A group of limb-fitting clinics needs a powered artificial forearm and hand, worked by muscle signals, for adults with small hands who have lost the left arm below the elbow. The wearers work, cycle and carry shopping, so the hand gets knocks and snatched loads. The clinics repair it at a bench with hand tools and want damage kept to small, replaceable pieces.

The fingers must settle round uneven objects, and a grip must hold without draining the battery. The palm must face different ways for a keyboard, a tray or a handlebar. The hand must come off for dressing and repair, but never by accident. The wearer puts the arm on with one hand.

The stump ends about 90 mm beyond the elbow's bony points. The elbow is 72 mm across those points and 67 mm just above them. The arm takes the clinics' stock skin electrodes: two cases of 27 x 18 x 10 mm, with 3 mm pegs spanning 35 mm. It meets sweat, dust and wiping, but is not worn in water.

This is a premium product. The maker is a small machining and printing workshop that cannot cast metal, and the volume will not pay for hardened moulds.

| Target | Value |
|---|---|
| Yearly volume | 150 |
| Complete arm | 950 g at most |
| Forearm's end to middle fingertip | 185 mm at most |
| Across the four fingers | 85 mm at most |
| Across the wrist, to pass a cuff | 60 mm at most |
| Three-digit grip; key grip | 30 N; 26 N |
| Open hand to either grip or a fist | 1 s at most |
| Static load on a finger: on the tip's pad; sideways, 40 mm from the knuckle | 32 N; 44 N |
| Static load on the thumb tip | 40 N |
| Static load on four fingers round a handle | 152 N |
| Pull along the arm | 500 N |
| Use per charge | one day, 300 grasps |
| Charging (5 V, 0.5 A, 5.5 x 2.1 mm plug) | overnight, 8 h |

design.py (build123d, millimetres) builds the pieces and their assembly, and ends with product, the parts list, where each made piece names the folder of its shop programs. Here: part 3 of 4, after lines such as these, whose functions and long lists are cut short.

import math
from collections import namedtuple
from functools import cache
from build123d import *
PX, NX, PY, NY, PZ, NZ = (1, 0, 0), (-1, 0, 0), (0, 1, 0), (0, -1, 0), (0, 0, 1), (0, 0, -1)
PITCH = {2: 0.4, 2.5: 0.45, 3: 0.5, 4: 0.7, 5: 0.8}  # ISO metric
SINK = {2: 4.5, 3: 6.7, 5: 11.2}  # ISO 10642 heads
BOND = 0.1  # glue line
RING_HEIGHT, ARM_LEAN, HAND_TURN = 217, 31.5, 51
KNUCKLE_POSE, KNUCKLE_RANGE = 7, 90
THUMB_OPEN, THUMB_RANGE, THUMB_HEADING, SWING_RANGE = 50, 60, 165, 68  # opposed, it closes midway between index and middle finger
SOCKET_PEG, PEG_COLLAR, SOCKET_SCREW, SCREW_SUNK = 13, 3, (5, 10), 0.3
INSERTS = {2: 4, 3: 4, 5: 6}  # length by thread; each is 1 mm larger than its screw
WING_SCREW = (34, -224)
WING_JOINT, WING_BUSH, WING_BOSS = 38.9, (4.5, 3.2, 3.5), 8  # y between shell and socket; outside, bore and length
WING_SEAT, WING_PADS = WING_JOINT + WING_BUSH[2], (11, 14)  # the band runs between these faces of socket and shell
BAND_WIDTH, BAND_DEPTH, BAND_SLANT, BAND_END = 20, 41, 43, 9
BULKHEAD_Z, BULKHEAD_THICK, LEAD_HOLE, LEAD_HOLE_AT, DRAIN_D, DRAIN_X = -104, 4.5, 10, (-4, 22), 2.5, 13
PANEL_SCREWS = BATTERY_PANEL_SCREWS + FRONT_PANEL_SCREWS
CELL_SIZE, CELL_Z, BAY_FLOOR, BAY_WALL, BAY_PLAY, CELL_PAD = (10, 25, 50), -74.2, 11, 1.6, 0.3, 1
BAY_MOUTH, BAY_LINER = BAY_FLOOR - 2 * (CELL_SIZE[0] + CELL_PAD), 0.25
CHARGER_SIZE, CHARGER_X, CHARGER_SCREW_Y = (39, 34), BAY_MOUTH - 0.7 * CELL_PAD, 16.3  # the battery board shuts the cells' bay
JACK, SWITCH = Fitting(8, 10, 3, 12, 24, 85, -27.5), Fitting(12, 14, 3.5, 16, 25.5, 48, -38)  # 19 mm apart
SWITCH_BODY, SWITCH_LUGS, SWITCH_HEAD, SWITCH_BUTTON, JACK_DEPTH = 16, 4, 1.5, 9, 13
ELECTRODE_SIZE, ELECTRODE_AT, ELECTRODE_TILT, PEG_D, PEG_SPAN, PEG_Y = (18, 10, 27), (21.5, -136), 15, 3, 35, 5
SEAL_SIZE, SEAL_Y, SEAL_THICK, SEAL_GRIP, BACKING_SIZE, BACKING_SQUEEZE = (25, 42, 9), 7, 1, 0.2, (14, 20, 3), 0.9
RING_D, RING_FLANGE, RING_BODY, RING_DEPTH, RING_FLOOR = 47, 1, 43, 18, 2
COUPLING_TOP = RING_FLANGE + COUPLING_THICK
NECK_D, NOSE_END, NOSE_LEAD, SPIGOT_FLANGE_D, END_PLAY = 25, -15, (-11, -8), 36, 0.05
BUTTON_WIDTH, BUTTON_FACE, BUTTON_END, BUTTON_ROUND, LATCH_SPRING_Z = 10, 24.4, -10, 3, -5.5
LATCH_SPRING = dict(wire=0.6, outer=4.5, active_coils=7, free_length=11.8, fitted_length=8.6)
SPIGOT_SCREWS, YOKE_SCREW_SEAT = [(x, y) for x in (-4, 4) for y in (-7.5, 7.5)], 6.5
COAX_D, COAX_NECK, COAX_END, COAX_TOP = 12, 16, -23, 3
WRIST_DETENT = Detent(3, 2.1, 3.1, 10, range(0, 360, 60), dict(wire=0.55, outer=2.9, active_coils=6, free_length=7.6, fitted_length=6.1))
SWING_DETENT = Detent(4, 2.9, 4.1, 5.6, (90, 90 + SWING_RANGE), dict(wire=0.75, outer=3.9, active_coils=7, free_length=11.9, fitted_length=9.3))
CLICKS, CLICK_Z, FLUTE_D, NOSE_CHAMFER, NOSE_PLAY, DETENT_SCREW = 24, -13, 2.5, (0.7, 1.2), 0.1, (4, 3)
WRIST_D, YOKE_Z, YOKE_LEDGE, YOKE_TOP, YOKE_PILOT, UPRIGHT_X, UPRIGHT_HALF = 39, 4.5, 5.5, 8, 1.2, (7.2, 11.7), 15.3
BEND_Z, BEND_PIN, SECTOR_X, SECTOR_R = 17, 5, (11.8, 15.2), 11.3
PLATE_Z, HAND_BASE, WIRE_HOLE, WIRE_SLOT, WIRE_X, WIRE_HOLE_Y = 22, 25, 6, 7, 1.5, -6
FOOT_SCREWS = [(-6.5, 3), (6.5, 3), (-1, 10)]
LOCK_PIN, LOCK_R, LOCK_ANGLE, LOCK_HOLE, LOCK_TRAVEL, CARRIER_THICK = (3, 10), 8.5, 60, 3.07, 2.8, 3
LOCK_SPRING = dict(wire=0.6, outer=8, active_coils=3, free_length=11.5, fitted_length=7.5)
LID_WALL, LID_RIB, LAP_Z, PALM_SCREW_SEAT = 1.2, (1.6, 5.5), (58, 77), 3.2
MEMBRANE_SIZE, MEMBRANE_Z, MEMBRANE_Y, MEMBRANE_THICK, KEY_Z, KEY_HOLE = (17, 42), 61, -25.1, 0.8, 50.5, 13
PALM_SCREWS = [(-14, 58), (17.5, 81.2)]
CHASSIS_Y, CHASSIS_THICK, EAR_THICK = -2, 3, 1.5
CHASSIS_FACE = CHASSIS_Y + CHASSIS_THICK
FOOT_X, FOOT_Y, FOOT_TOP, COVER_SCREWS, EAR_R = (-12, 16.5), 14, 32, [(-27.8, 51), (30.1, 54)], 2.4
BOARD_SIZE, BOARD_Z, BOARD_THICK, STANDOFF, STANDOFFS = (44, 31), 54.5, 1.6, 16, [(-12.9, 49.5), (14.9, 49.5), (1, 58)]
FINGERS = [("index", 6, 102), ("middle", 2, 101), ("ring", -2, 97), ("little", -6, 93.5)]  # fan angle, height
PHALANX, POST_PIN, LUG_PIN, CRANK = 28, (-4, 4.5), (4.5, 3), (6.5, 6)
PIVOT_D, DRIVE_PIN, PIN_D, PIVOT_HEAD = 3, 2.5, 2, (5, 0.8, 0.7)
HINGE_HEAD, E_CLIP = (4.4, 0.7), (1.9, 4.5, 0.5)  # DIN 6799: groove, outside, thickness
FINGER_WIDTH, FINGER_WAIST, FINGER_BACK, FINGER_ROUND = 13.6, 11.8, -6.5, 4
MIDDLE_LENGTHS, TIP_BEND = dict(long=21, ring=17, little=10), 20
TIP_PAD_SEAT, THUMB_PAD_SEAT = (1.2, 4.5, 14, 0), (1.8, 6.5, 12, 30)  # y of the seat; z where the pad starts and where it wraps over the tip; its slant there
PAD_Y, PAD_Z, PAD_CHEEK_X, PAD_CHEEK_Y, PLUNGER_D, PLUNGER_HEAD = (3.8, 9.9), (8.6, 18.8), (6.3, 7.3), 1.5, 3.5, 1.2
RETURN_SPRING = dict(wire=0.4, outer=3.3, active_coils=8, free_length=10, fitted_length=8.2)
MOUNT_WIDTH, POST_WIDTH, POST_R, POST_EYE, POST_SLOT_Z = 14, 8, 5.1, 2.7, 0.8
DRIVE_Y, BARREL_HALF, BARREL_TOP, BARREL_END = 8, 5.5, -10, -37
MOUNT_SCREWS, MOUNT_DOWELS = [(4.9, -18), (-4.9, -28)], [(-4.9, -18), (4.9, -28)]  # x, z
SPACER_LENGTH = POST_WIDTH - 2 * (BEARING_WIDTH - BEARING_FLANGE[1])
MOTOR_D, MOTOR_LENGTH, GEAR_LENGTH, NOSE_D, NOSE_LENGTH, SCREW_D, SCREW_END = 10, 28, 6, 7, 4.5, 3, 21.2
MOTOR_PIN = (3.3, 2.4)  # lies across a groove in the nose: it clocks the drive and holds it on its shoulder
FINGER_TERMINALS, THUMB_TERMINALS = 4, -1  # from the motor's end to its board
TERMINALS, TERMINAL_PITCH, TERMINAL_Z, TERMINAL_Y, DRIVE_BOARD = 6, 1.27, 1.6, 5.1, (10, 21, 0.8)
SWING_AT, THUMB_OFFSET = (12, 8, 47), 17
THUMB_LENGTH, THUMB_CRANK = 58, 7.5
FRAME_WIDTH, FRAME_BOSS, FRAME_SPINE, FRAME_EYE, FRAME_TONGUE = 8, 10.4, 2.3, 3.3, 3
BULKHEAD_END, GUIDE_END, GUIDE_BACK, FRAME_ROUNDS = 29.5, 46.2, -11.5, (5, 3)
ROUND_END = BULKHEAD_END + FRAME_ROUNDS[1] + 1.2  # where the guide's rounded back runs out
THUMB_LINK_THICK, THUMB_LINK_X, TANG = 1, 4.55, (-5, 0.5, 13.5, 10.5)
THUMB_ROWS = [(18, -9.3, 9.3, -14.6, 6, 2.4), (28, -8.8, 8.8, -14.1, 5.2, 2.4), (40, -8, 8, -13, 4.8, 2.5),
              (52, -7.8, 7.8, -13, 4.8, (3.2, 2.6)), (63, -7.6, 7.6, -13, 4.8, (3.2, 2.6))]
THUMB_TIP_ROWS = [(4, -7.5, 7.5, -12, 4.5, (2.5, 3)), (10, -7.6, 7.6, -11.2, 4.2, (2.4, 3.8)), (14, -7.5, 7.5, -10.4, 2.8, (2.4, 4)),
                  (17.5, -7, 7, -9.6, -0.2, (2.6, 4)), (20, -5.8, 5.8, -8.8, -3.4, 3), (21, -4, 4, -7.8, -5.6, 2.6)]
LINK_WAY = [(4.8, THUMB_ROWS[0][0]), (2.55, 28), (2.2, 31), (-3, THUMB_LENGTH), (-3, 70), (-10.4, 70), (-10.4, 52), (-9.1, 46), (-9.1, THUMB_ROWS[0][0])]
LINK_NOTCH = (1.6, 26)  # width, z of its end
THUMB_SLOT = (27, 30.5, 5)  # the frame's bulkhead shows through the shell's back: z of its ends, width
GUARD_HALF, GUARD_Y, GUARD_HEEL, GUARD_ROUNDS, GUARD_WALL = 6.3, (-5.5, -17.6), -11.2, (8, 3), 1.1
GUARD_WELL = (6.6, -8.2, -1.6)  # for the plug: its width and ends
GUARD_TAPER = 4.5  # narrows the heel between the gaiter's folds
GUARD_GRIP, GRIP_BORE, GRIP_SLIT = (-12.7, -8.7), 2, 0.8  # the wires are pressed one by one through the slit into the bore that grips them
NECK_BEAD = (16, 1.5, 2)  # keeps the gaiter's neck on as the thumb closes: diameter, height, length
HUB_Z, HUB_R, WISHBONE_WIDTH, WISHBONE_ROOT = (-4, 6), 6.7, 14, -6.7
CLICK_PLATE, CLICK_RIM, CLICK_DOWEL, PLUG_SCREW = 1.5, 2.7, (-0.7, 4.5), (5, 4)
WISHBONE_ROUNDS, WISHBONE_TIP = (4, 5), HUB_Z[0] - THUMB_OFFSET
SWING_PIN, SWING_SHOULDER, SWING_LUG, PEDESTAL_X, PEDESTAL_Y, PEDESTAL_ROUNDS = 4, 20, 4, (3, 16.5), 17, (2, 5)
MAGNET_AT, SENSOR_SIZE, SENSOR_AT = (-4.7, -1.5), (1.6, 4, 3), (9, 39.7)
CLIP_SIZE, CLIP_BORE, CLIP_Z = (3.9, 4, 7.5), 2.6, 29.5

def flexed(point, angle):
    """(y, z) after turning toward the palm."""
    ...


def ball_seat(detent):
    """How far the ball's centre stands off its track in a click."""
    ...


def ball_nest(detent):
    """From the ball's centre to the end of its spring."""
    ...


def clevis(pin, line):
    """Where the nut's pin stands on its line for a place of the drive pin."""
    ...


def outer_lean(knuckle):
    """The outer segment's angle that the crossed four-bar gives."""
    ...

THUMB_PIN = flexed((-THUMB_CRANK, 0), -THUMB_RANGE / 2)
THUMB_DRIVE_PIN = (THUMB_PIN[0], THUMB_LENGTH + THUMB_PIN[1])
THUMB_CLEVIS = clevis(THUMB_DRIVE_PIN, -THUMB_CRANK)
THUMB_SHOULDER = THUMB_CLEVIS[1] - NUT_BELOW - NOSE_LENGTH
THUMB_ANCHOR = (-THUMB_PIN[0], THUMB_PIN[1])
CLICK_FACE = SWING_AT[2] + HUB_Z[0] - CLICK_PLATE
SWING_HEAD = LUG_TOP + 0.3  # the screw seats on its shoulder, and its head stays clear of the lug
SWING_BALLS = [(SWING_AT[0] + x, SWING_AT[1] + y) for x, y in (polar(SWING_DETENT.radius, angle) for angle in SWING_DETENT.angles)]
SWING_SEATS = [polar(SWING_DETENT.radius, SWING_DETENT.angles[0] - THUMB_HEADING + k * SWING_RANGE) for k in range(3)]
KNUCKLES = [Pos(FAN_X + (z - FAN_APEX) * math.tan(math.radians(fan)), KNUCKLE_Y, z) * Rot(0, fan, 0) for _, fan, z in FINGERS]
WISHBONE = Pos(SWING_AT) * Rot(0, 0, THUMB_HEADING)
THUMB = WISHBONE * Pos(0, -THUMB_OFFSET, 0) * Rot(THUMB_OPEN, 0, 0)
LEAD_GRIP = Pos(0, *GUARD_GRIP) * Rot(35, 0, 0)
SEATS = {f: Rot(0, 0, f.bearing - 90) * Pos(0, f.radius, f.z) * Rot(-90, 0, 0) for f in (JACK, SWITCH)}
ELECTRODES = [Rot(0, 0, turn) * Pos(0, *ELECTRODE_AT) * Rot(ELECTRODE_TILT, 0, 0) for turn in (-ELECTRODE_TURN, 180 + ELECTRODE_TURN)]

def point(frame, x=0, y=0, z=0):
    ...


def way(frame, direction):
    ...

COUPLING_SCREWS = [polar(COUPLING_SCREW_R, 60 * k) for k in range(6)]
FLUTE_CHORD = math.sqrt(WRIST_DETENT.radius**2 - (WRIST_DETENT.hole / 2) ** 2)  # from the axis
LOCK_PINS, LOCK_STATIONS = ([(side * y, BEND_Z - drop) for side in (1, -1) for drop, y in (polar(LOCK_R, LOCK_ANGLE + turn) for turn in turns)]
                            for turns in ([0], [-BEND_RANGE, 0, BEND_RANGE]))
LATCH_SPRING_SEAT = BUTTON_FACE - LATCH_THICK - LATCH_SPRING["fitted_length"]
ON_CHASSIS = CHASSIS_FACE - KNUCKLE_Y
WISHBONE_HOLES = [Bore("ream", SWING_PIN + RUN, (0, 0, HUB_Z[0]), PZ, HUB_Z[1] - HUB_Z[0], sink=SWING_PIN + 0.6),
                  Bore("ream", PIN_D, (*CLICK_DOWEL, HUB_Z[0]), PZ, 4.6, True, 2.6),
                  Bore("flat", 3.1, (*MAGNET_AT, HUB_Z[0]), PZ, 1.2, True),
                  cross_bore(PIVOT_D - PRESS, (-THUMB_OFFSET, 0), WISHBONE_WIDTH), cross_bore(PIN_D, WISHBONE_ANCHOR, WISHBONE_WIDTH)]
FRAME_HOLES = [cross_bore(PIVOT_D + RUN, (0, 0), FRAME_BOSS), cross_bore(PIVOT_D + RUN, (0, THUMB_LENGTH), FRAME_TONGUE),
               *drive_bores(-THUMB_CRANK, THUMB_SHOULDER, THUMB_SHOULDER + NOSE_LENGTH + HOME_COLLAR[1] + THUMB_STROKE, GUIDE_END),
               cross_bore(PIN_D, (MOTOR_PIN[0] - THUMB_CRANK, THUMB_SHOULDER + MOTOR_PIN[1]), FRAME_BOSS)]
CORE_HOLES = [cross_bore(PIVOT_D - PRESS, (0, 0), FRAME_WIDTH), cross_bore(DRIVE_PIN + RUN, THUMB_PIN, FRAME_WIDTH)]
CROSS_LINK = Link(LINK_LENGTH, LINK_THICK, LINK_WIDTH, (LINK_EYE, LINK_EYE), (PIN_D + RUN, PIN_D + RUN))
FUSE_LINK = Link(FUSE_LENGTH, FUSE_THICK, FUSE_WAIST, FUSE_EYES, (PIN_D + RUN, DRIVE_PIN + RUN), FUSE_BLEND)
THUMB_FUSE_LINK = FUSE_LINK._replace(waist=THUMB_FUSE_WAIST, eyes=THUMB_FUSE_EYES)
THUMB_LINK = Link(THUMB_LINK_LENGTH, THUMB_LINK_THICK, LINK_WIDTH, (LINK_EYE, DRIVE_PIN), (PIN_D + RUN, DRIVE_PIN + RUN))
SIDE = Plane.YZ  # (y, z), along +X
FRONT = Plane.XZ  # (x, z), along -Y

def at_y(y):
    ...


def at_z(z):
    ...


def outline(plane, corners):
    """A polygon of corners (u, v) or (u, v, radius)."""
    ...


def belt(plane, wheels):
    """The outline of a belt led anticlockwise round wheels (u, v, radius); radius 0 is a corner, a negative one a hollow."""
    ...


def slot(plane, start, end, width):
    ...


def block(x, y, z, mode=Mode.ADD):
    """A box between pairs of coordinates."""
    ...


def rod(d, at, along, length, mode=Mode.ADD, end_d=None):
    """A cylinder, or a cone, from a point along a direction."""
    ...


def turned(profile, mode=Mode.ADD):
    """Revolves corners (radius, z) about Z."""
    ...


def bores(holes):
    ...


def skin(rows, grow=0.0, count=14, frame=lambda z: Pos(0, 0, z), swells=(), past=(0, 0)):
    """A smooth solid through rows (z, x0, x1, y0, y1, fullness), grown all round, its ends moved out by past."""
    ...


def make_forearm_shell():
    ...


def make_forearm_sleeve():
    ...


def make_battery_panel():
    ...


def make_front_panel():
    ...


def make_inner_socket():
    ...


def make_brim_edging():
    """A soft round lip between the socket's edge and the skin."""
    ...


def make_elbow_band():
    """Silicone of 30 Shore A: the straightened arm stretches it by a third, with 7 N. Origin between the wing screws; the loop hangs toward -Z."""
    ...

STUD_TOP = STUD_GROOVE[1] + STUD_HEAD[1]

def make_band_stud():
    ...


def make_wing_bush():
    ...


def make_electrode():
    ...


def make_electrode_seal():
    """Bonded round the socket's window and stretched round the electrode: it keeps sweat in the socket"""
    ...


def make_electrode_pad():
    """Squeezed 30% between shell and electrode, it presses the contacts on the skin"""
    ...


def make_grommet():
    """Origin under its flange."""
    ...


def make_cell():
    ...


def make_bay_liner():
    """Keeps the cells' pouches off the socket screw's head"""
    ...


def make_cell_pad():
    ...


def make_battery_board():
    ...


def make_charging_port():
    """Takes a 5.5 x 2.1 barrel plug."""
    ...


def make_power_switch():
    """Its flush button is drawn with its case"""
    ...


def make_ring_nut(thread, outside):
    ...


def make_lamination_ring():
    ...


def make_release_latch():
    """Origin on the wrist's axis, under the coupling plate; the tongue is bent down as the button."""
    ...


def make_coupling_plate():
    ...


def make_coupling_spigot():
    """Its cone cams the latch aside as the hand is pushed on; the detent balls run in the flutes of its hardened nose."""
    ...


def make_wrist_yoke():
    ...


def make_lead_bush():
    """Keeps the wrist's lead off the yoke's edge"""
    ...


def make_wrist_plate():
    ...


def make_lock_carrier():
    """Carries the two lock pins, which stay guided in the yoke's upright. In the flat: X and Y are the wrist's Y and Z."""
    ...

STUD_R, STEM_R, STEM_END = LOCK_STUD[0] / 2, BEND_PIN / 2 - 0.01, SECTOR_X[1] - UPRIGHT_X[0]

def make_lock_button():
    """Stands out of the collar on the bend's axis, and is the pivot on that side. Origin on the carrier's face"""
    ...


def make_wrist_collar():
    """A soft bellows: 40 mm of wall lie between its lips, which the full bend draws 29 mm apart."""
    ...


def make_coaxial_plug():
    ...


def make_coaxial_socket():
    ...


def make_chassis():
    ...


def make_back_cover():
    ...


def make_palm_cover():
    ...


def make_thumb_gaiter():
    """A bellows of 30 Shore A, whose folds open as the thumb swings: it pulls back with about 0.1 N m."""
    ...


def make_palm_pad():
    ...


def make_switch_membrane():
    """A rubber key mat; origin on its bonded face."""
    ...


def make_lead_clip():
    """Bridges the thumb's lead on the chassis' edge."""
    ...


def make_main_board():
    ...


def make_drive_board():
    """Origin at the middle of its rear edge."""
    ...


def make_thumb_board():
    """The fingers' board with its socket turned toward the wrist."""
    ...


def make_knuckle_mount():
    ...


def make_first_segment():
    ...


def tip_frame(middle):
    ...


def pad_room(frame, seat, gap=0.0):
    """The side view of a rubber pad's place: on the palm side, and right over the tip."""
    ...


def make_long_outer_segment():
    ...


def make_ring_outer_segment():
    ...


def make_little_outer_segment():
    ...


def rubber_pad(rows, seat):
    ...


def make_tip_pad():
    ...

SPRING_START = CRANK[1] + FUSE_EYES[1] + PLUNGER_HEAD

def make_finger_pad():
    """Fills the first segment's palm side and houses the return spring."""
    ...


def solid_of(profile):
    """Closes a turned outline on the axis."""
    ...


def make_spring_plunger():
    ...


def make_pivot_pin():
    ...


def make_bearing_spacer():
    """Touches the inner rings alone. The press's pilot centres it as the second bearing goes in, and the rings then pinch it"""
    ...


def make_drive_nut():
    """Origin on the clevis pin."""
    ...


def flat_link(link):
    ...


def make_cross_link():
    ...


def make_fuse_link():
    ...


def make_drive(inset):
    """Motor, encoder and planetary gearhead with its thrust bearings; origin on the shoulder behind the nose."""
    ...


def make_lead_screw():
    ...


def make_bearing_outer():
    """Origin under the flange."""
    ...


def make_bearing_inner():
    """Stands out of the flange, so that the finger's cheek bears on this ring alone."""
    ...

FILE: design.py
# ---- Thumb
def make_wishbone():
    # Two heels meet the chassis at the ends of the swing.
    half, heel, drop = WISHBONE_WIDTH / 2, 1.5, SWING_AT[1] - CHASSIS_FACE
    opposed = point(Rot(0, 0, -THUMB_HEADING), -7.5, heel - drop)[:2]
    aside = point(Rot(0, 0, SWING_RANGE - THUMB_HEADING), 3.5, heel - drop)[:2]
    with BuildPart() as wishbone:
        extrude(belt(at_z(HUB_Z[0]), [(half, -25, 0), (half, WISHBONE_ROOT, 0), (5.5, -2, 4), (*opposed, heel), (0, 0, HUB_R), (*aside, heel),
                                      (-half, WISHBONE_ROOT, 0), (-half, -25, 0)]), HUB_Z[1] - HUB_Z[0])
        extrude(outline(SIDE, [(WISHBONE_TIP, HUB_Z[0], WISHBONE_ROUNDS[0]), (12, HUB_Z[0]), (12, HUB_Z[1]), (WISHBONE_TIP, HUB_Z[1], WISHBONE_ROUNDS[1])]),
                12, both=True, mode=Mode.INTERSECT)
        with BuildSketch():
            with Locations((0, WISHBONE_ROOT)):
                RectangleRounded(FRAME_BOSS + 0.1, 25, 1.6, align=(Align.CENTER, Align.MAX))
        extrude(amount=10, both=True, mode=Mode.SUBTRACT)
        bores(WISHBONE_HOLES)
    return wishbone.part


def make_click_plate():
    """The hard track of the thumb's two detent balls, dowelled under the wishbone"""
    with BuildPart() as plate:
        extrude(belt(Plane.XY, [*((*at, CLICK_RIM) for at in SWING_SEATS), (*CLICK_DOWEL, PIN_D + 0.3), (0, 0, SWING_PIN - 0.5)]), CLICK_PLATE)
        for d, at in [*((SWING_DETENT.hole, at) for at in SWING_SEATS), (SWING_PIN + 0.3, (0, 0)), (PIN_D + 0.1, CLICK_DOWEL)]:
            rod(d, (*at, 0), PZ, CLICK_PLATE, Mode.SUBTRACT)
    return plate.part


def make_thumb_frame():
    back, spine = -THUMB_CRANK - FRAME_BOSS / 2, FRAME_SPINE
    with BuildPart() as frame:
        half, radius = FRAME_BOSS / 2, FRAME_ROUNDS[0]
        extrude(outline(at_z(THUMB_SHOULDER), [(-half, back, radius), (half, back, radius), (half, -spine - 0.2), (-half, -spine - 0.2)]), BULKHEAD_END - THUMB_SHOULDER)
        half, radius = FRAME_WIDTH / 2, FRAME_ROUNDS[1]
        block((-half, half), (GUIDE_BACK, -spine), (BULKHEAD_END, GUIDE_END))
        for side in (1, -1):
            edge = outline(at_z(ROUND_END), [(side * 0.5, GUIDE_BACK - 1), (side * 0.5, GUIDE_BACK), (side * half, GUIDE_BACK, radius), (side * half, GUIDE_BACK + radius + 0.1),
                                             (side * (half + 1), GUIDE_BACK + radius + 0.1), (side * (half + 1), GUIDE_BACK - 1)])
            extrude(edge, GUIDE_END - ROUND_END, mode=Mode.SUBTRACT)
            revolve(edge, Axis((0, GUIDE_BACK - 1, ROUND_END), NX), 90, mode=Mode.SUBTRACT)
        extrude(outline(SIDE, [(spine, 0), (spine, GUIDE_END), (-spine - 1, GUIDE_END), (-spine - 1, THUMB_SHOULDER), (-spine, THUMB_SHOULDER), (-spine, 0)]),
                FRAME_WIDTH / 2, both=True)
        extrude(belt(SIDE, [(-spine - 1, GUIDE_END, 0), (spine, GUIDE_END, 0), (0, THUMB_LENGTH, FRAME_EYE)]), FRAME_TONGUE / 2, both=True)
        rod(2 * FRAME_EYE + 0.4, (-FRAME_BOSS / 2, 0, 0), PX, FRAME_BOSS)
        block((-10, 10), (-10, -spine), (-10, 10), Mode.SUBTRACT)  # the motor passes over the boss
        block((-10, 10), (-10, 10), (-10, -3), Mode.SUBTRACT)  # and its terminals behind it
        rod(3.2, (-10, -spine, THUMB_SHOULDER - 1.6), PX, 20, Mode.SUBTRACT)  # relief for its shoulder
        bores(FRAME_HOLES)
    return frame.part


def make_thumb_core():
    back, palm, back_end, palm_end = TANG
    with BuildPart() as core:
        extrude(belt(SIDE, [(*THUMB_PIN, 2.6), (0, 0, FRAME_EYE), (palm + 2.6, 5.4, -2.6), (palm - 1, palm_end - 0.7, 1), (back + 1, back_end - 1.8, 1), (back - 3, 4, -3)]),
                FRAME_WIDTH / 2, both=True)
        block((-FRAME_TONGUE / 2 - 0.05, FRAME_TONGUE / 2 + 0.05), (-15, 15), (-15, FRAME_EYE + 0.7), Mode.SUBTRACT)
        bores(CORE_HOLES)
    return core.part


def make_thumb_link():
    return flat_link(THUMB_LINK)


def make_thumb_fuse_link():
    return flat_link(THUMB_FUSE_LINK)


def make_thumb_shell():
    start, links, end = THUMB_ROWS[0][0], FRAME_BOSS / 2 + 0.2, THUMB_LENGTH + THUMB_TIP_ROWS[0][0] - 0.4
    back, half, (notch, notch_end) = -THUMB_CRANK - FRAME_BOSS / 2 - 0.2, FRAME_WIDTH / 2 + 0.2, LINK_NOTCH
    with BuildPart() as shell:
        add(skin(THUMB_ROWS, count=8))
        rod(NECK_BEAD[0], (0, THUMB_ROWS[0][3] + NECK_BEAD[0] / 2 - NECK_BEAD[1], start), PZ, NECK_BEAD[2])
        extrude(outline(at_z(start), [(-links, back, 4.5), (links, back, 4.5), (links, -4), (-links, -4)]), BULKHEAD_END - start + 1.5, mode=Mode.SUBTRACT)
        extrude(outline(at_z(start), [(-half, GUIDE_BACK - 0.05, 3), (half, GUIDE_BACK - 0.05, 3), (half, FRAME_EYE + 0.2), (-half, FRAME_EYE + 0.2)]),
                THUMB_LENGTH, mode=Mode.SUBTRACT)
        block((-half, half), (GUIDE_BACK - 0.05, 0), (start, ROUND_END), Mode.SUBTRACT)
        extrude(outline(SIDE, LINK_WAY), links, both=True, mode=Mode.SUBTRACT)
        for x in (links - notch / 2, notch / 2 - links):
            extrude(slot(FRONT, (x, start), (x, notch_end - notch / 2), notch), -10, mode=Mode.SUBTRACT)
        extrude(outline(SIDE, [(-20, end), (1.5, end, 3), (7, end - 9.5), (7, 80), (-20, 80)]), 15, both=True, mode=Mode.SUBTRACT)
        extrude(slot(at_y(-THUMB_CRANK), (0, THUMB_CLEVIS[1] + 2), (0, THUMB_DRIVE_PIN[1] + 1), THUMB_SLOT[2]), 10, mode=Mode.SUBTRACT)  # shows the fuse link
        rod(PIVOT_D + 0.4, (-15, 0, THUMB_LENGTH), PX, 30, Mode.SUBTRACT)  # shows the end pivot
        extrude(slot(at_y(-THUMB_CRANK), (0, THUMB_SLOT[0]), (0, THUMB_SLOT[1]), THUMB_SLOT[2]), 10, mode=Mode.SUBTRACT)
        pin_y = (THUMB_PIN[0] - THUMB_CRANK) / 2  # the drive pin's head and clip run in these notches
        extrude(slot(SIDE, (pin_y, THUMB_DRIVE_PIN[1]), (pin_y, 80), E_CLIP[1] + 1.7), 15, both=True, mode=Mode.SUBTRACT)
    return shell.part


def make_board_guard():
    """Bonded round the thumb's motor, it holds the board by both edges, keeps the gaiter and the hand's weight off it, and grips its lead"""
    (edge, roof), (wide, start, end), top, floor = GUARD_Y, GUARD_WELL, THUMB_ROWS[0][0] - BOND, THUMB_SHOULDER - MOTOR_LENGTH
    board, half = -THUMB_CRANK - TERMINAL_Y, DRIVE_BOARD[0] / 2
    with BuildPart() as guard:
        extrude(outline(SIDE, [(edge, top), (roof, top), (roof, GUARD_HEEL, GUARD_ROUNDS[0]), (edge, GUARD_HEEL)]), GUARD_HALF, both=True)
        fillet([e for e in guard.edges() if abs(e.center().X) > 1 and e.center().Y < edge - 1 and e.center().Z < top - 1], GUARD_ROUNDS[1])
        rod(MOTOR_D + 2 * BOND, (0, -THUMB_CRANK, floor), PZ, MOTOR_LENGTH, Mode.SUBTRACT)
        with BuildSketch(at_z(floor + THUMB_TERMINALS - 0.3)):
            with Locations((0, board - DRIVE_BOARD[2] / 2)):
                Rectangle(2 * half + 0.3, DRIVE_BOARD[2] + 0.3)
            with Locations((0, roof + GUARD_WALL)):
                RectangleRounded(2 * half - 0.9, -THUMB_CRANK - roof - GUARD_WALL, 1.5, align=(Align.CENTER, Align.MIN))
        extrude(amount=MOTOR_LENGTH, mode=Mode.SUBTRACT)
        extrude(outline(SIDE, [(roof, end), (roof, start), (board - 0.6, start), (board + 2, start + 2), (board + 2, end)]), wide / 2, both=True, mode=Mode.SUBTRACT)
        with BuildSketch(Plane(LEAD_GRIP)):
            Circle(GRIP_BORE / 2)
            Rectangle(GRIP_SLIT, MOTOR_D, align=(Align.CENTER, Align.MAX))
        extrude(amount=4, both=True, mode=Mode.SUBTRACT)
        extrude(outline(SIDE, [(edge, floor - GUARD_WALL), (roof + GUARD_ROUNDS[0], GUARD_HEEL), (edge, GUARD_HEEL)]), GUARD_HALF, both=True, mode=Mode.SUBTRACT)
        with BuildSketch(FRONT):
            with Locations((GUARD_HALF, GUARD_HEEL), (-GUARD_HALF, GUARD_HEEL)):
                RegularPolygon(GUARD_TAPER, 4)
        extrude(amount=-roof, both=True, mode=Mode.SUBTRACT)
    return guard.part


def make_thumb_tip():
    back, palm, back_end, palm_end = TANG
    half = FRAME_WIDTH / 2 + BOND
    with BuildPart() as tip:
        add(skin(THUMB_TIP_ROWS))
        extrude(outline(SIDE, [(back - BOND, 0), (palm + 3.2, 0), (palm + BOND, 5.6), (palm + BOND, palm_end), (back - BOND, back_end)]), half, both=True, mode=Mode.SUBTRACT)
        extrude(pad_room(Pos(), THUMB_PAD_SEAT), FINGER_WIDTH, both=True, mode=Mode.SUBTRACT)
    return tip.part


def make_thumb_pad():
    """Wide enough to meet the index and the middle finger at once."""
    return rubber_pad(THUMB_TIP_ROWS, THUMB_PAD_SEAT)


# ---- Springs and standard parts
def coil(spring):
    with BuildPart() as tube:
        with BuildSketch():
            Circle(spring["outer"] / 2)
            Circle(spring["outer"] / 2 - spring["wire"], mode=Mode.SUBTRACT)
        extrude(amount=spring["fitted_length"])
    return tube.part


def make_return_spring():
    return coil(RETURN_SPRING)


def make_detent_spring():
    return coil(WRIST_DETENT.spring)


def make_swing_spring():
    return coil(SWING_DETENT.spring)


def make_latch_spring():
    return coil(LATCH_SPRING)


def make_lock_spring():
    return coil(LOCK_SPRING)


def make_screw(d, length, head, key):
    """head: its outline from the shank to the top; key: across the socket's flats."""
    top = head[-1][1]
    with BuildPart() as screw:
        turned([(0, -length), (d * 0.38, -length), (d / 2, d * 0.12 - length), *head, (0, top)])
        with BuildSketch(at_z(top)):
            RegularPolygon(key / 2, 6, major_radius=False)
        extrude(amount=-d * 0.4, mode=Mode.SUBTRACT)
    return screw.part


def make_cap_screw(d, length):
    head, key = {2: (3.8, 1.5), 2.5: (4.5, 2)}[d]  # ISO 4762
    return make_screw(d, length, [(d / 2, 0), (head / 2, 0), (head / 2, d, 0.2)], key)


def make_countersunk_screw(d, length):
    return make_screw(d, length, [(d / 2, (d - SINK[d]) / 2), (SINK[d] / 2, 0)], {2: 1.3, 3: 2, 5: 3}[d])


def make_round_head_screw(d, length, head, high):
    return make_screw(d, length, [(d / 2, 0), (head / 2, 0), (head / 2, high, high * 0.8)], d * 0.65)


def make_swing_screw():
    """ISO 7379 shoulder screw."""
    shank = SWING_PIN / 2 - 0.01
    return make_screw(3, SWING_SHOULDER + 7, [(1.5, -SWING_SHOULDER), (shank, -SWING_SHOULDER), (shank, 0), (3.5, 0), (3.5, 3, 0.3)], 2)


def make_set_screw(d, length):
    return make_screw(d, length, [(d / 2, 0)], d / 2)  # ISO 4026


def make_hinge_pin(grip):
    """Flanged, with a groove for its E-clip; origin under the head."""
    (head, high), (groove, _, thick), radius = HINGE_HEAD, E_CLIP, DRIVE_PIN / 2
    end = -grip - thick - 0.05
    with BuildPart() as pin:
        turned(solid_of([(radius - 0.3, end - 0.7), (radius, end - 0.4), (radius, end), (groove / 2, end), (groove / 2, -grip), (radius, -grip),
                         (radius, 0), (head / 2, 0), (head / 2, high, 0.4)]))
    return pin.part


def make_e_clip():
    groove, outside, thick = E_CLIP
    with BuildPart() as clip:
        with BuildSketch():
            Circle(outside / 2)
            Circle(groove / 2, mode=Mode.SUBTRACT)
            Rectangle(outside, 0.85 * groove, align=(Align.MIN, Align.CENTER), mode=Mode.SUBTRACT)
        extrude(amount=thick)
    return clip.part


def make_dowel(d, length):
    with BuildPart() as dowel:
        rod(d, (0, 0, 0), PZ, length)
        chamfer(dowel.edges().filter_by(GeomType.CIRCLE), d / 10)
    return dowel.part


def make_insert(d):
    with BuildPart() as insert:
        rod(d + 1, (0, 0, 0), NZ, INSERTS[d])
        rod(d, (0, 0, 0), NZ, INSERTS[d], Mode.SUBTRACT)
    return insert.part


def make_standoff():
    with BuildPart() as standoff:
        with BuildSketch():
            RegularPolygon(1.5, 6, major_radius=False, rotation=30)
        extrude(amount=STANDOFF)
        rod(2, (0, 0, 0), NZ, CHASSIS_THICK)
        rod(2, (0, 0, STANDOFF), NZ, 5, Mode.SUBTRACT)
    return standoff.part


def make_ball(d):
    with BuildPart() as ball:
        Sphere(d / 2)
    return ball.part


def make_sensor():
    with BuildPart() as sensor:
        Box(*SENSOR_SIZE, align=(Align.MIN, Align.CENTER, Align.CENTER))
    return sensor.part


# ---- Where everything stands
ARM = Pos(0, 0, RING_HEIGHT) * Rot(0, -ARM_LEAN, 0)
HAND = ARM * Rot(0, 0, -HAND_TURN)
TO_X, TO_Y, TO_BACK, FLIP = Rot(0, 90, 0), Rot(-90, 0, 0), Rot(90, 0, 0), Rot(180, 0, 0)  # what a piece's Z is turned to
SIDES = (Rot(0, 0, 0), Rot(0, 0, 180))


def across(frame, at, length):
    """A dowel along X, centred in the frame."""
    return frame * Pos(-length / 2, *at) * TO_X


def headed(frame, at, grip, side=1):
    """A pin along X with its head on the given side."""
    return frame * Pos(side * grip / 2, *at) * SIDES[side < 0] * TO_X


def between(frame, start, end, link, x=0):
    """A flat link from one pin to the other."""
    return frame * Plane((x - link.thick / 2, *start), (0, end[0] - start[0], end[1] - start[1]), PX).location


def on_motor(drive, inset=FINGER_TERMINALS):
    return drive * Pos(0, -TERMINAL_Y, inset - MOTOR_LENGTH) * TO_BACK


Finger = namedtuple("Finger", "name knuckle first outer tip drive outward")
POSED_CRANK, POSED_JOINT, POSED_OUTER = flexed(CRANK, KNUCKLE_POSE), flexed((0, PHALANX), KNUCKLE_POSE), outer_lean(KNUCKLE_POSE)
POSED_LUG = tuple(a + b for a, b in zip(POSED_JOINT, flexed(LUG_PIN, POSED_OUTER)))
POSED_CLEVIS = clevis(POSED_CRANK, DRIVE_Y)
FINGER_GRIP, THUMB_GRIP = FINGER_WIDTH + 0.2, 2 * THUMB_LINK_X + THUMB_LINK_THICK + 0.1  # of the drive pins, between head and clip


def finger(name, knuckle, size):
    outer = knuckle * Pos(0, *POSED_JOINT) * Rot(-POSED_OUTER, 0, 0)
    return Finger(name, knuckle, knuckle * Rot(-KNUCKLE_POSE, 0, 0), outer, outer * tip_frame(MIDDLE_LENGTHS[size]), knuckle * Pos(0, DRIVE_Y, BARREL_END),
                  1 if size == "long" else -1)


fingers = [finger(row[0], HAND * k, size) for row, k, size in zip(FINGERS, KNUCKLES, ("long", "long", "ring", "little"))]
wishbone, thumb = HAND * WISHBONE, HAND * THUMB
thumb_end, thumb_drive = thumb * Pos(0, 0, THUMB_LENGTH), thumb * Pos(0, -THUMB_CRANK, THUMB_SHOULDER)
main_board = HAND * Pos(0, CHASSIS_Y - STANDOFF, BOARD_Z) * TO_BACK
wrist_balls = [ARM * Rot(0, 0, angle) * Pos(FLUTE_CHORD + ball_seat(WRIST_DETENT), 0, CLICK_Z) * TO_X for angle in WRIST_DETENT.angles]
swing_balls = [HAND * Pos(*at, CLICK_FACE - ball_seat(SWING_DETENT)) * FLIP for at in SWING_BALLS]
wrist_springs, swing_springs = ([ball * Pos(0, 0, ball_nest(detent)) for ball in balls] for balls, detent in ((wrist_balls, WRIST_DETENT), (swing_balls, SWING_DETENT)))
latch, latch_spring = ARM * Pos(0, 0, RING_FLANGE), ARM * Pos(0, LATCH_SPRING_SEAT, LATCH_SPRING_Z) * TO_Y
lock_carrier, lock_button = HAND * SIDE.offset(-UPRIGHT_X[0]).location, HAND * Pos(-UPRIGHT_X[0], 0, BEND_Z) * Rot(0, -90, 0)
lock_spring = lock_button * Pos(0, 0, STEM_END)
drive_pins, thumb_drive_pin = [headed(f.first, CRANK, FINGER_GRIP, f.outward) for f in fingers], headed(thumb, THUMB_DRIVE_PIN, THUMB_GRIP)
pin_clips = [*(pin * Pos(0, 0, -FINGER_GRIP) * FLIP * Rot(0, 0, 90 * f.outward) for pin, f in zip(drive_pins, fingers)), thumb_drive_pin * Pos(0, 0, -THUMB_GRIP) * FLIP]
electrodes = [ARM * place for place in ELECTRODES]
grommets = [ARM * Pos(LEAD_HOLE_AT[0], side * LEAD_HOLE_AT[1], BULKHEAD_Z + BULKHEAD_THICK) for side in (1, -1)]
wings = [ARM * Pos(WING_SCREW[0], 0, WING_SCREW[1]) * side * TO_Y for side in SIDES]
panel_screws = [ARM * Pos(x, 0, z) * SIDES[x < 0] * TO_X for x, z in PANEL_SCREWS]
battery_board = ARM * Plane((CHARGER_X, 0, CELL_Z), NY, NX).location
charger_screws = [battery_board * Pos(side * CHARGER_SCREW_Y, 0, 0) for side in (1, -1)]
cells = [ARM * Pos(BAY_FLOOR - k * (CELL_SIZE[0] + CELL_PAD) + CELL_SIZE[0] / 2, 0, CELL_Z) for k in (1, 2)]
port, power_switch, lead_clip = ARM * SEATS[JACK], ARM * SEATS[SWITCH], HAND * Pos(PEDESTAL_X[1], 0, CLIP_Z)
band = ARM * Pos(WING_SCREW[0], 0, WING_SCREW[1]) * Rot(0, BAND_SLANT, 0)
bearings = [f.knuckle * side * Pos(POST_WIDTH / 2, 0, 0) * TO_X for f in fingers for side in SIDES]


def copies(piece, places):
    return [place * piece for place in places]


if __name__ == "__main__":
    assembly = Compound(children=[
        ARM * make_forearm_shell(),  # Forearm shell-1
        ARM * make_forearm_sleeve(),  # Forearm sleeve-1
        ARM * make_battery_panel(),  # Battery panel-1
        ARM * make_front_panel(),  # Front panel-1
        ARM * make_inner_socket(),  # Inner socket-1
        ARM * make_brim_edging(),  # Brim edging-1
        ARM * Pos(0, 0, BULKHEAD_Z) * make_insert(SOCKET_SCREW[0]),  # Socket insert-1
        ARM * Pos(0, 0, BULKHEAD_Z + BULKHEAD_THICK - SCREW_SUNK) * make_countersunk_screw(*SOCKET_SCREW),  # Socket screw-1
        band * make_elbow_band(),  # Elbow band-1
        *copies(make_insert(3), (w * Pos(0, 0, WING_JOINT) for w in wings)),  # Wing insert
        *copies(make_wing_bush(), (w * Pos(0, 0, WING_JOINT) for w in wings)),  # Wing bush
        wings[1] * Pos(0, 0, WING_SEAT) * make_round_head_screw(3, 8, 5.7, 1.65),  # Wing screw-1
        wings[0] * Pos(0, 0, WING_SEAT) * make_band_stud(),  # Band stud-1
        wings[0] * Pos(0, 0, WING_SEAT + STUD_TOP) * make_countersunk_screw(3, 12),  # Stud screw-1
        *copies(make_countersunk_screw(2, 6), panel_screws),  # Panel screw
        *copies(make_insert(2), (p * Pos(0, 0, -1.8) for p in panel_screws)),  # Panel insert
        *copies(make_electrode(), electrodes),  # Electrode
        *copies(make_electrode_seal(), (e * Pos(0, SEAL_Y, 0) * TO_Y for e in electrodes)),  # Electrode seal
        *copies(make_electrode_pad(), (e * Pos(0, ELECTRODE_SIZE[1], 0) * TO_Y for e in electrodes)),  # Electrode pad
        *copies(make_grommet(), grommets),  # Lead grommet
        *copies(make_cell(), cells),  # Cell
        ARM * Pos((BAY_FLOOR + BAY_MOUTH) / 2, 0, BULKHEAD_Z + BULKHEAD_THICK) * make_bay_liner(),  # Bay liner-1
        *copies(make_cell_pad(), (cells[0] * Pos(CELL_SIZE[0] / 2 - k * (CELL_SIZE[0] + CELL_PAD), 0, 0) * TO_X for k in range(3))),  # Cell pad
        battery_board * make_battery_board(),  # Battery board-1
        *copies(make_insert(2), charger_screws),  # Bay insert
        *copies(make_round_head_screw(2, 5, 4, 1.6), (s * Pos(0, 0, BOARD_THICK) for s in charger_screws)),  # Bay screw
        port * make_charging_port(),  # Charging port-1
        port * Pos(0, 0, -JACK.grip) * FLIP * make_ring_nut(JACK.thread, JACK.nut),  # Port nut-1
        power_switch * make_power_switch(),  # Power switch-1
        power_switch * Pos(0, 0, -SWITCH.grip) * FLIP * make_ring_nut(SWITCH.thread, SWITCH.nut),  # Switch nut-1
        ARM * make_lamination_ring(),  # Lamination ring-1
        latch * make_release_latch(),  # Release latch-1
        latch_spring * make_latch_spring(),  # Latch spring-1
        latch * make_coupling_plate(),  # Coupling plate-1
        *copies(make_countersunk_screw(2, 6), (ARM * Pos(*at, COUPLING_TOP) for at in COUPLING_SCREWS)),  # Coupling screw
        ARM * make_coaxial_plug(),  # Coaxial plug-1

        ARM * Pos(0, 0, -RING_DEPTH) * FLIP * make_ring_nut(COAX_NECK, NECK_D),  # Lock ring-1
        HAND * make_coaxial_socket(),  # Coaxial socket-1
        HAND * make_coupling_spigot(),  # Coupling spigot-1
        HAND * make_wrist_yoke(),  # Wrist yoke-1
        HAND * Pos(WIRE_X, 0, YOKE_TOP) * make_lead_bush(),  # Lead bush-1
        *copies(make_cap_screw(2.5, 6), (HAND * Pos(*at, YOKE_SCREW_SEAT) for at in SPIGOT_SCREWS)),  # Yoke screw
        *copies(make_ball(WRIST_DETENT.ball), wrist_balls),  # Detent ball
        *copies(make_detent_spring(), wrist_springs),  # Detent spring
        *copies(make_set_screw(*DETENT_SCREW), (s * Pos(0, 0, WRIST_DETENT.spring["fitted_length"] + DETENT_SCREW[1]) for s in wrist_springs)),  # Detent screw
        lock_carrier * make_lock_carrier(),  # Lock carrier-1
        *copies(make_dowel(*LOCK_PIN), (lock_carrier * Pos(*at, CARRIER_THICK - LOCK_PIN[1]) for at in LOCK_PINS)),  # Lock pin
        lock_button * make_lock_button(),  # Lock button-1
        lock_spring * make_lock_spring(),  # Lock spring-1
        HAND * make_wrist_plate(),  # Wrist plate-1
        HAND * Pos(UPRIGHT_X[0], 0, BEND_Z) * TO_X * make_dowel(BEND_PIN, 8),  # Wrist pin-1
        *copies(make_countersunk_screw(3, 8), (HAND * Pos(*at, PLATE_Z) * FLIP for at in FOOT_SCREWS)),  # Foot screw
        HAND * make_wrist_collar(),  # Wrist collar-1
        HAND * make_chassis(),  # Chassis-1
        HAND * make_back_cover(),  # Back cover-1
        HAND * make_palm_cover(),  # Palm cover-1
        HAND * make_palm_pad(),  # Palm pad-1
        HAND * make_thumb_gaiter(),  # Thumb gaiter-1
        HAND * Pos(0, MEMBRANE_Y, MEMBRANE_Z) * TO_BACK * make_switch_membrane(),  # Switch membrane-1
        *copies(make_round_head_screw(2.2, 9.5, 4.2, 1.8), (HAND * Pos(x, CHASSIS_Y + EAR_THICK, z) * TO_Y for x, z in COVER_SCREWS)),  # Cover screw
        *copies(make_round_head_screw(2, 5, 4, 1.6), (HAND * Pos(x, PALM_SCREW_SEAT, z) * TO_Y for x, z in PALM_SCREWS)),  # Palm screw
        main_board * make_main_board(),  # Main board-1
        *copies(make_standoff(), (HAND * Pos(x, CHASSIS_Y, z) * TO_BACK for x, z in STANDOFFS)),  # Standoff
        *copies(make_round_head_screw(2, 5, 4, 1.6), (main_board * Pos(x, z - BOARD_Z, BOARD_THICK) for x, z in STANDOFFS)),  # Board screw
        *copies(make_knuckle_mount(), (f.knuckle for f in fingers)),  # Knuckle mount
        *copies(make_cap_screw(2, 14), (f.knuckle * Pos(x, DRIVE_Y - BARREL_HALF, z) * TO_BACK for f in fingers for x, z in MOUNT_SCREWS)),  # Mount screw
        *copies(make_dowel(PIN_D, 6), (f.knuckle * Pos(x, ON_CHASSIS, z) * TO_BACK for f in fingers for x, z in MOUNT_DOWELS)),  # Mount dowel
        *copies(make_bearing_outer(), bearings),  # Bearing outer ring
        *copies(make_bearing_inner(), bearings),  # Bearing inner ring
        *copies(make_bearing_spacer(), (across(f.knuckle, (0, 0), SPACER_LENGTH) for f in fingers)),  # Bearing spacer
        *copies(make_drive(FINGER_TERMINALS), (f.drive for f in fingers)),  # Finger gearmotor
        *copies(make_lead_screw(), (f.drive for f in fingers)),  # Finger lead screw
        *copies(make_dowel(PIN_D, MOUNT_WIDTH), (across(f.drive, MOTOR_PIN, MOUNT_WIDTH) for f in fingers)),  # Motor pin
        *copies(make_drive_board(), (on_motor(f.drive) for f in fingers)),  # Drive board
        *copies(make_drive_nut(), [*(f.knuckle * Pos(0, *POSED_CLEVIS) for f in fingers), thumb * Pos(0, *THUMB_CLEVIS)]),  # Drive nut
        *copies(make_dowel(PIN_D, 5), [*(across(f.knuckle, POSED_CLEVIS, 5) for f in fingers), across(thumb, THUMB_CLEVIS, 5)]),  # Clevis pin
        *copies(make_fuse_link(), (between(f.knuckle, POSED_CLEVIS, POSED_CRANK, FUSE_LINK) for f in fingers)),  # Fuse link
        *copies(make_hinge_pin(FINGER_GRIP), drive_pins),  # Drive pin
        *copies(make_e_clip(), pin_clips),  # Pin clip
        *copies(make_first_segment(), (f.first for f in fingers)),  # First segment
        *copies(make_finger_pad(), (f.first for f in fingers)),  # Finger pad
        *copies(make_spring_plunger(), (f.first * Pos(0, CRANK[0], SPRING_START - PLUNGER_HEAD) for f in fingers)),  # Spring plunger
        *copies(make_return_spring(), (f.first * Pos(0, CRANK[0], SPRING_START) for f in fingers)),  # Return spring
        *copies(make_pivot_pin(), (headed(f.first, (0, z), FINGER_WIDTH, f.outward) for f in fingers for z in (0, PHALANX))),  # Pivot pin
        *copies(make_cross_link(), (between(f.knuckle, POST_PIN, POSED_LUG, CROSS_LINK) for f in fingers)),  # Cross link
        *copies(make_dowel(PIN_D, 8), (across(f.knuckle, POST_PIN, 8) for f in fingers)),  # Link pin
        *copies(make_dowel(PIN_D, 8), (across(f.knuckle, POSED_LUG, 8) for f in fingers)),  # Lug pin
        *copies(make_long_outer_segment(), (f.outer for f in fingers[:2])),  # Long outer segment
        fingers[2].outer * make_ring_outer_segment(),  # Ring outer segment-1
        fingers[3].outer * make_little_outer_segment(),  # Little outer segment-1
        *copies(make_tip_pad(), (f.tip for f in fingers)),  # Tip pad
        wishbone * make_wishbone(),  # Wishbone-1
        wishbone * Pos(0, 0, HUB_Z[0] - CLICK_PLATE) * make_click_plate(),  # Click plate-1
        wishbone * Pos(*CLICK_DOWEL, HUB_Z[0] - CLICK_PLATE + 0.1) * make_dowel(PIN_D, 6),  # Click dowel-1
        *copies(make_ball(SWING_DETENT.ball), swing_balls),  # Swing ball
        *copies(make_swing_spring(), swing_springs),  # Swing spring
        *copies(make_set_screw(*PLUG_SCREW), (s * Pos(0, 0, SWING_DETENT.spring["fitted_length"] + PLUG_SCREW[1]) for s in swing_springs)),  # Plug screw
        HAND * Pos(*SWING_AT[:2], SWING_HEAD) * make_swing_screw(),  # Swing screw-1
        wishbone * Pos(*MAGNET_AT, HUB_Z[0] + 0.2) * make_dowel(3, 1),  # Magnet-1
        HAND * Pos(PEDESTAL_X[1], *SENSOR_AT) * make_sensor(),  # Thumb sensor-1
        lead_clip * make_lead_clip(),  # Lead clip-1
        thumb * make_thumb_frame(),  # Thumb frame-1
        thumb * make_thumb_shell(),  # Thumb shell-1
        thumb_drive * make_drive(THUMB_TERMINALS),  # Thumb gearmotor-1
        thumb_drive * make_lead_screw(),  # Thumb lead screw-1
        across(thumb_drive, MOTOR_PIN, MOTOR_D) * make_dowel(PIN_D, MOTOR_D),  # Thumb motor pin-1
        on_motor(thumb_drive, THUMB_TERMINALS) * make_thumb_board(),  # Thumb board-1
        thumb * make_board_guard(),  # Board guard-1
        between(thumb, THUMB_CLEVIS, THUMB_DRIVE_PIN, THUMB_FUSE_LINK) * make_thumb_fuse_link(),  # Thumb fuse link-1
        *copies(make_thumb_link(), (between(thumb, THUMB_ANCHOR, THUMB_DRIVE_PIN, THUMB_LINK, side * THUMB_LINK_X) for side in (1, -1))),  # Thumb link
        thumb_end * make_thumb_core(),  # Thumb core-1
        thumb_end * make_thumb_tip(),  # Thumb tip-1
        thumb_end * make_thumb_pad(),  # Thumb pad-1
        across(thumb, (0, 0), 14) * make_dowel(PIVOT_D, 14),  # Thumb pivot-1
        across(thumb, THUMB_ANCHOR, 14) * make_dowel(PIN_D, 14),  # Anchor pin-1
        across(thumb_end, (0, 0), 8) * make_dowel(PIVOT_D, 8),  # Thumb end pivot-1
        thumb_drive_pin * make_hinge_pin(THUMB_GRIP),  # Thumb drive pin-1
    ])

    def named(piece, *numbers):
        return [f"{piece}-{n}" for n in numbers]

    def put(what, frame, along, travel=30):
        return {"put": [what] if isinstance(what, str) else what, "from": way(frame, along), "travel": travel}

    def group(name, first, *steps):
        return {"group": name, "steps": [{"put": [first]}, *steps]}

    def joint(name, kind, on, moves, frame, at, axis, **more):
        return {"name": name, "type": kind, "on": on, "moves": moves, "at": point(frame, *at), "axis": way(frame, axis), **more}

    def loop(first, second, frame, at):
        return {"between": [first, second], "at": point(frame, 0, *at), "axis": way(frame, NX)}

    def spring(copy, sizes, frame, first, second):
        return {"copy": copy, "from": [first, point(frame)], "to": [second, point(frame, z=sizes["fitted_length"])]}

    def thread(male, d, pitch, start, end):
        return {"male": male, "d": d, "pitch": pitch, "from": [0, 0, start], "to": [0, 0, end]}

    ALUMINIUM, STAINLESS, A2, HARD, BLACK = "aluminium 7075-T6", "stainless steel 303", "stainless steel 304", "stainless steel 420", "black paint"
    MADE = [(("Forearm shell",), "PA12", "#bdbdb9 paint"),
            (("Forearm sleeve", "Battery panel", "Front panel", "Back cover", "Palm cover"), "PA12", BLACK),
            (("Long outer segment", "Ring outer segment", "Little outer segment", "Finger pad", "Thumb shell", "Thumb tip", "Board guard", "Lead clip", "Lead bush"), "PA12", "black plastic"),
            (("Inner socket",), "PA12", "#d2491c plastic"),
            (("Elbow band",), "silicone", "#d2491c plastic"),
            (("Tip pad", "Thumb pad", "Palm pad"), "rubber NBR", "black rubber"),
            (("Thumb gaiter", "Electrode seal"), "rubber EPDM", "black rubber"),
            (("Wrist collar",), "silicone", "black rubber"),
            (("Cell pad", "Electrode pad"), "foam", "dark grey plastic"),
            (("Bay liner",), "PET", "white plastic"),
            (("Switch membrane",), "rubber EPDM", "#050505 plastic"),
            (("Lamination ring",), "aluminium 6061-T6", "aluminium"),
            (("Wrist yoke", "Wrist plate", "Chassis", "Knuckle mount", "Thumb frame", "Thumb core"), ALUMINIUM, "aluminium"),
            (("First segment", "Pivot pin", "Bearing spacer", "Lock button", "Band stud"), STAINLESS, "stainless steel"),
            (("Lock carrier", "Coupling plate"), A2, "stainless steel"),
            (("Cross link", "Thumb link"), "stainless spring steel 301", "stainless steel"),
            (("Click plate", "Coupling spigot"), HARD, "stainless steel"),
            (("Fuse link", "Thumb fuse link"), "brass C260", "brass"),
            (("Release latch",), "brass C260", "brass"),
            (("Wishbone", "Spring plunger"), "brass C360", "brass"),
            (("Drive nut",), "phosphor bronze", "bronze"),
            (("Return spring", "Detent spring", "Swing spring", "Latch spring", "Lock spring"), "spring steel", "steel"),
            (("Main board", "Drive board", "Thumb board", "Battery board"), "FR4", "green plastic")]
    STANDARD = {"Wing screw": "ISO7380 M3x8", "Panel screw": "ISO10642 M2x6", "Panel insert": "INSERT M2x4", "Coupling screw": "ISO10642 M2x6",
                "Yoke screw": "ISO4762 M2.5x6", "Detent ball": "BALL 3", "Wrist pin": "ISO2338 5x8", "Foot screw": "ISO10642 M3x8",
                "Cover screw": "TAPPING 2.2x9.5", "Palm screw": "ISO7045 M2x5", "Board screw": "ISO7045 M2x5", "Mount screw": "ISO4762 M2x14",
                "Magnet": "MAGNET 3x1", "Thumb pivot": "ISO2338 3x14", "Thumb end pivot": "ISO2338 3x8", "Swing ball": "BALL 4", "Plug screw": "ISO4026 M5x4",
                "Pin clip": "DIN6799 1.9", "Detent screw": "ISO4026 M4x3", "Wing insert": "INSERT M3x4", "Stud screw": "ISO10642 M3x12",
                "Socket insert": "INSERT M5x6", "Socket screw": "ISO10642 M5x10", "Bay insert": "INSERT M2x4", "Bay screw": "ISO7045 M2x5", "Charging port": "JACK 5.5x2.1"}
    DRIVE = "10 mm linear actuator: coreless DC motor 6 V 2 W with encoder, {}:1 planetary gearbox, 4 x 9 full-complement thrust bearings (static 1.2 kN), grooved 7 mm nose and M3 x 0.5 lead screw"
    COAX, BEARING = "four-band coaxial wrist plug and socket (slip ring), 12 V 5 A", "flanged shielded full-complement ball bearing F693 3x8x4, extended inner ring, static 300 N"
    SPINDLE = [thread(True, SCREW_D, PITCH[SCREW_D], NOSE_LENGTH, SCREW_END)]
    UNITS = {"Finger gearmotor": (DRIVE.format(8), "steel", "steel", 14, []),
             "Finger lead screw": (DRIVE.format(8), "steel", "steel", 1.2, SPINDLE),
             "Thumb gearmotor": (DRIVE.format(20), "steel", "steel", 15, []),
             "Thumb lead screw": (DRIVE.format(20), "steel", "steel", 1.2, SPINDLE),
             "Bearing outer ring": (BEARING, "steel", "stainless steel", 0.7, []),
             "Bearing inner ring": (BEARING, "steel", "stainless steel", 0.24, []),
             "Coaxial plug": (COAX, "PA6", "black plastic", 6, [thread(True, COAX_NECK, 1, RING_FLOOR - RING_DEPTH, COAX_END)]),
             "Coaxial socket": (COAX, "PA6", "black plastic", 3, []),
             "Lock ring": ("knurled lock ring M16 x 1", "PA6", "black plastic", 0.5, [thread(False, COAX_NECK, 1, 0, 2.5)]),
             "Electrode": ("myoelectric skin electrode with amplifier, 5 to 19 V, 27 x 18 x 10", "ABS", "grey plastic", 4.4, []),
             "Cell": ("lithium polymer cell 102550, 3.7 V 1300 mAh 5C, with protection circuit, thermistor and four-wire lead", "aluminium", "aluminium", 26, []),
             "Power switch": ("latching push switch 12 mm, flush button, 36 V 2 A", A2, "blackened steel", 6, [thread(True, SWITCH.thread, 0.75, 0, -SWITCH_BODY)]),
             "Switch nut": ("knurled panel nut M12 x 0.75", "PA6", "black plastic", 0.3, [thread(False, SWITCH.thread, 0.75, 0, 2.5)]),
             "Port nut": ("knurled panel nut M8 x 1", "brass", "nickel", 1.1, [thread(False, JACK.thread, 1, 0, 2.5)]),
             "Wing bush": ("spacer sleeve 4.5 x 3.2 x 3.5", STAINLESS, "stainless steel", 0.22, []),
             "Brim edging": ("soft closed-cell EVA edge profile for a 2 mm wall, 4.6 x 5, cut to length", "foam", "#d2491c plastic", 1, []),
             "Lead grommet": ("slit sealing grommet for a 10 mm hole and a 3 mm lead", "rubber EPDM", "black rubber", 0.5, []),
             "Standoff": ("hexagon spacer M2 x 16, male and female, 3 across flats", "brass", "brass", 1,
                          [thread(True, 2, PITCH[2], 0, -CHASSIS_THICK), thread(False, 2, PITCH[2], STANDOFF, STANDOFF - 5)]),
             "Swing screw": ("shoulder screw ISO 7379 4 x 20, M3", A2, "stainless steel", 3.2, [thread(True, 3, PITCH[3], -SWING_SHOULDER, -SWING_SHOULDER - 7)]),
             **{name: (f"hardened dowel pin ISO 8734, {size}", HARD, "stainless steel", grams, []) for name, size, grams in (
                 ("Lock pin", "3 x 10", 0.55), ("Clevis pin", "2 x 5", 0.12))},
             **{name: (f"hardened flanged hinge pin with clip groove, 2.5 x {grip:.1f}", HARD, "stainless steel", grams, []) for name, grip, grams in (
                 ("Drive pin", FINGER_GRIP, 0.64), ("Thumb drive pin", THUMB_GRIP, 0.5))},
             **{name: ("half-length grooved pin ISO 8741, 2 x 6, 2.15 over the grooves", STAINLESS, "stainless steel", 0.15, []) for name in ("Mount dowel", "Click dowel")},
             **{name: (f"hardened hinge pin 2 x {long}, one end knurled to 2.1", HARD, "stainless steel", grams, []) for name, long, grams in (
                 ("Link pin", 8, 0.2), ("Anchor pin", 14, 0.34), ("Motor pin", 14, 0.34), ("Thumb motor pin", 10, 0.24))},
             "Lug pin": ("hardened hinge pin for plastics 2 x 8, one end knurled to 2.2", HARD, "stainless steel", 0.2, []),
             "Thumb sensor": ("in-plane Hall switch 3.3 V, on at 10 mT and off at 5, flat case with leads", "PA6", "black plastic", 0.2, [])}
    pieces = {name: {"folder": name.lower().replace(" ", "_"), "material": material, "finish": finish} for names, material, finish in MADE for name in names}
    pieces |= {name: {"bought": size} for name, size in STANDARD.items()}
    pieces |= {name: dict(zip(("bought", "material", "finish", "grams", "threads"), unit)) for name, unit in UNITS.items()}
    pieces["Wing screw"]["finish"] = pieces["Panel screw"]["finish"] = "blackened steel"

    # Each ball: its body, its copy and spring, their sizes and place, the body that carries it and the track that it runs on.
    Ball = namedtuple("Ball", "name copy spring detent place on track")
    balls = [*(Ball(f"wrist ball {n}", f"Detent ball-{n}", f"Detent spring-{n}", WRIST_DETENT, at, "forearm", "Coupling spigot-1") for n, at in enumerate(wrist_balls, 1)),
             *(Ball(f"thumb ball {n}", f"Swing ball-{n}", f"Swing spring-{n}", SWING_DETENT, at, "palm", "Click plate-1") for n, at in enumerate(swing_balls, 1))]
    bodies = {
        "forearm": ["Forearm shell-1"],
        "wrist": ["Coupling spigot-1", "Coaxial socket-1", "Wrist yoke-1", "Lead bush-1", "Wrist collar-1", "Wrist pin-1", *named("Yoke screw", 1, 2, 3, 4)],
        "latch": ["Release latch-1"], "lock": ["Lock button-1", "Lock carrier-1", "Lock spring-1", *named("Lock pin", 1, 2)],
        "band": ["Elbow band-1"],
        **{ball.name: [ball.copy] for ball in balls},
        "palm": ["Chassis-1", "Wrist plate-1", "Back cover-1", "Palm cover-1", "Palm pad-1", "Switch membrane-1", "Main board-1", "Swing screw-1", "Thumb sensor-1",
                 "Thumb gaiter-1", "Lead clip-1", *named("Swing spring", 1, 2), *named("Plug screw", 1, 2), *named("Foot screw", 1, 2, 3), *named("Cover screw", 1, 2), *named("Palm screw", 1, 2),
                 *named("Standoff", 1, 2, 3), *named("Board screw", 1, 2, 3), *named("Mount screw", *range(1, 9)), *named("Mount dowel", *range(1, 9))],
        "wishbone": ["Wishbone-1", "Click plate-1", "Click dowel-1", "Magnet-1", "Thumb pivot-1", "Anchor pin-1"],
        "thumb": ["Thumb frame-1", "Thumb shell-1", "Thumb gearmotor-1", "Thumb motor pin-1", "Thumb board-1", "Board guard-1"],
        "thumb tip": ["Thumb core-1", "Thumb tip-1", "Thumb pad-1", "Thumb end pivot-1", "Thumb drive pin-1", "Pin clip-5"],
        "thumb link 1": ["Thumb link-1"], "thumb link 2": ["Thumb link-2"],
        "thumb fuse link": ["Thumb fuse link-1"], "thumb nut": ["Drive nut-5", "Clevis pin-5"], "thumb screw": ["Thumb lead screw-1"]}
    joins = [[a, b, "glue"] for a, b in (
        ("Lamination ring-1", "Forearm shell-1"), ("Forearm sleeve-1", "Forearm shell-1"), ("Brim edging-1", "Inner socket-1"),
        ("Bay liner-1", "Forearm shell-1"), ("Cell pad-1", "Forearm shell-1"), ("Cell pad-2", "Cell-1"), ("Cell pad-3", "Cell-2"), ("Coaxial socket-1", "Coupling spigot-1"),
        ("Switch membrane-1", "Back cover-1"), ("Palm pad-1", "Palm cover-1"), ("Thumb gaiter-1", "Palm cover-1"),
        ("Thumb sensor-1", "Chassis-1"), ("Magnet-1", "Wishbone-1"), ("Click plate-1", "Wishbone-1"), ("Thumb shell-1", "Thumb frame-1"),
        ("Lead clip-1", "Chassis-1"), ("Lead bush-1", "Wrist yoke-1"), ("Thumb tip-1", "Thumb core-1"), ("Thumb pad-1", "Thumb tip-1"),
        ("Board guard-1", "Thumb gearmotor-1"))]
    joins += [[a, b, "press"] for a, b in (
        ("Wrist pin-1", "Wrist yoke-1"), ("Thumb pivot-1", "Wishbone-1"), ("Anchor pin-1", "Wishbone-1"), ("Click dowel-1", "Wishbone-1"),
        ("Thumb end pivot-1", "Thumb core-1"), ("Clevis pin-5", "Drive nut-5"), ("Thumb motor pin-1", "Thumb frame-1"), ("Thumb gaiter-1", "Thumb shell-1"),
        ("Wrist collar-1", "Coupling spigot-1"), ("Wrist collar-1", "Wrist plate-1"), ("Socket insert-1", "Inner socket-1"),
        *((insert, "Forearm shell-1") for insert in named("Panel insert", 1, 2, 3, 4)))]
    for n in (1, 2):
        joins += [[f"Bay insert-{n}", "Forearm shell-1", "press"], [f"Lead grommet-{n}", "Forearm shell-1", "press"], [f"Lock pin-{n}", "Lock carrier-1", "press"],
                  [f"Wing insert-{n}", "Inner socket-1", "press"],
                  [f"Electrode seal-{n}", "Inner socket-1", "glue"], [f"Electrode seal-{n}", f"Electrode-{n}", "press"], [f"Electrode pad-{n}", f"Electrode-{n}", "glue"]]
    joins += [["Thumb board-1", "Thumb gearmotor-1", "solder"]]
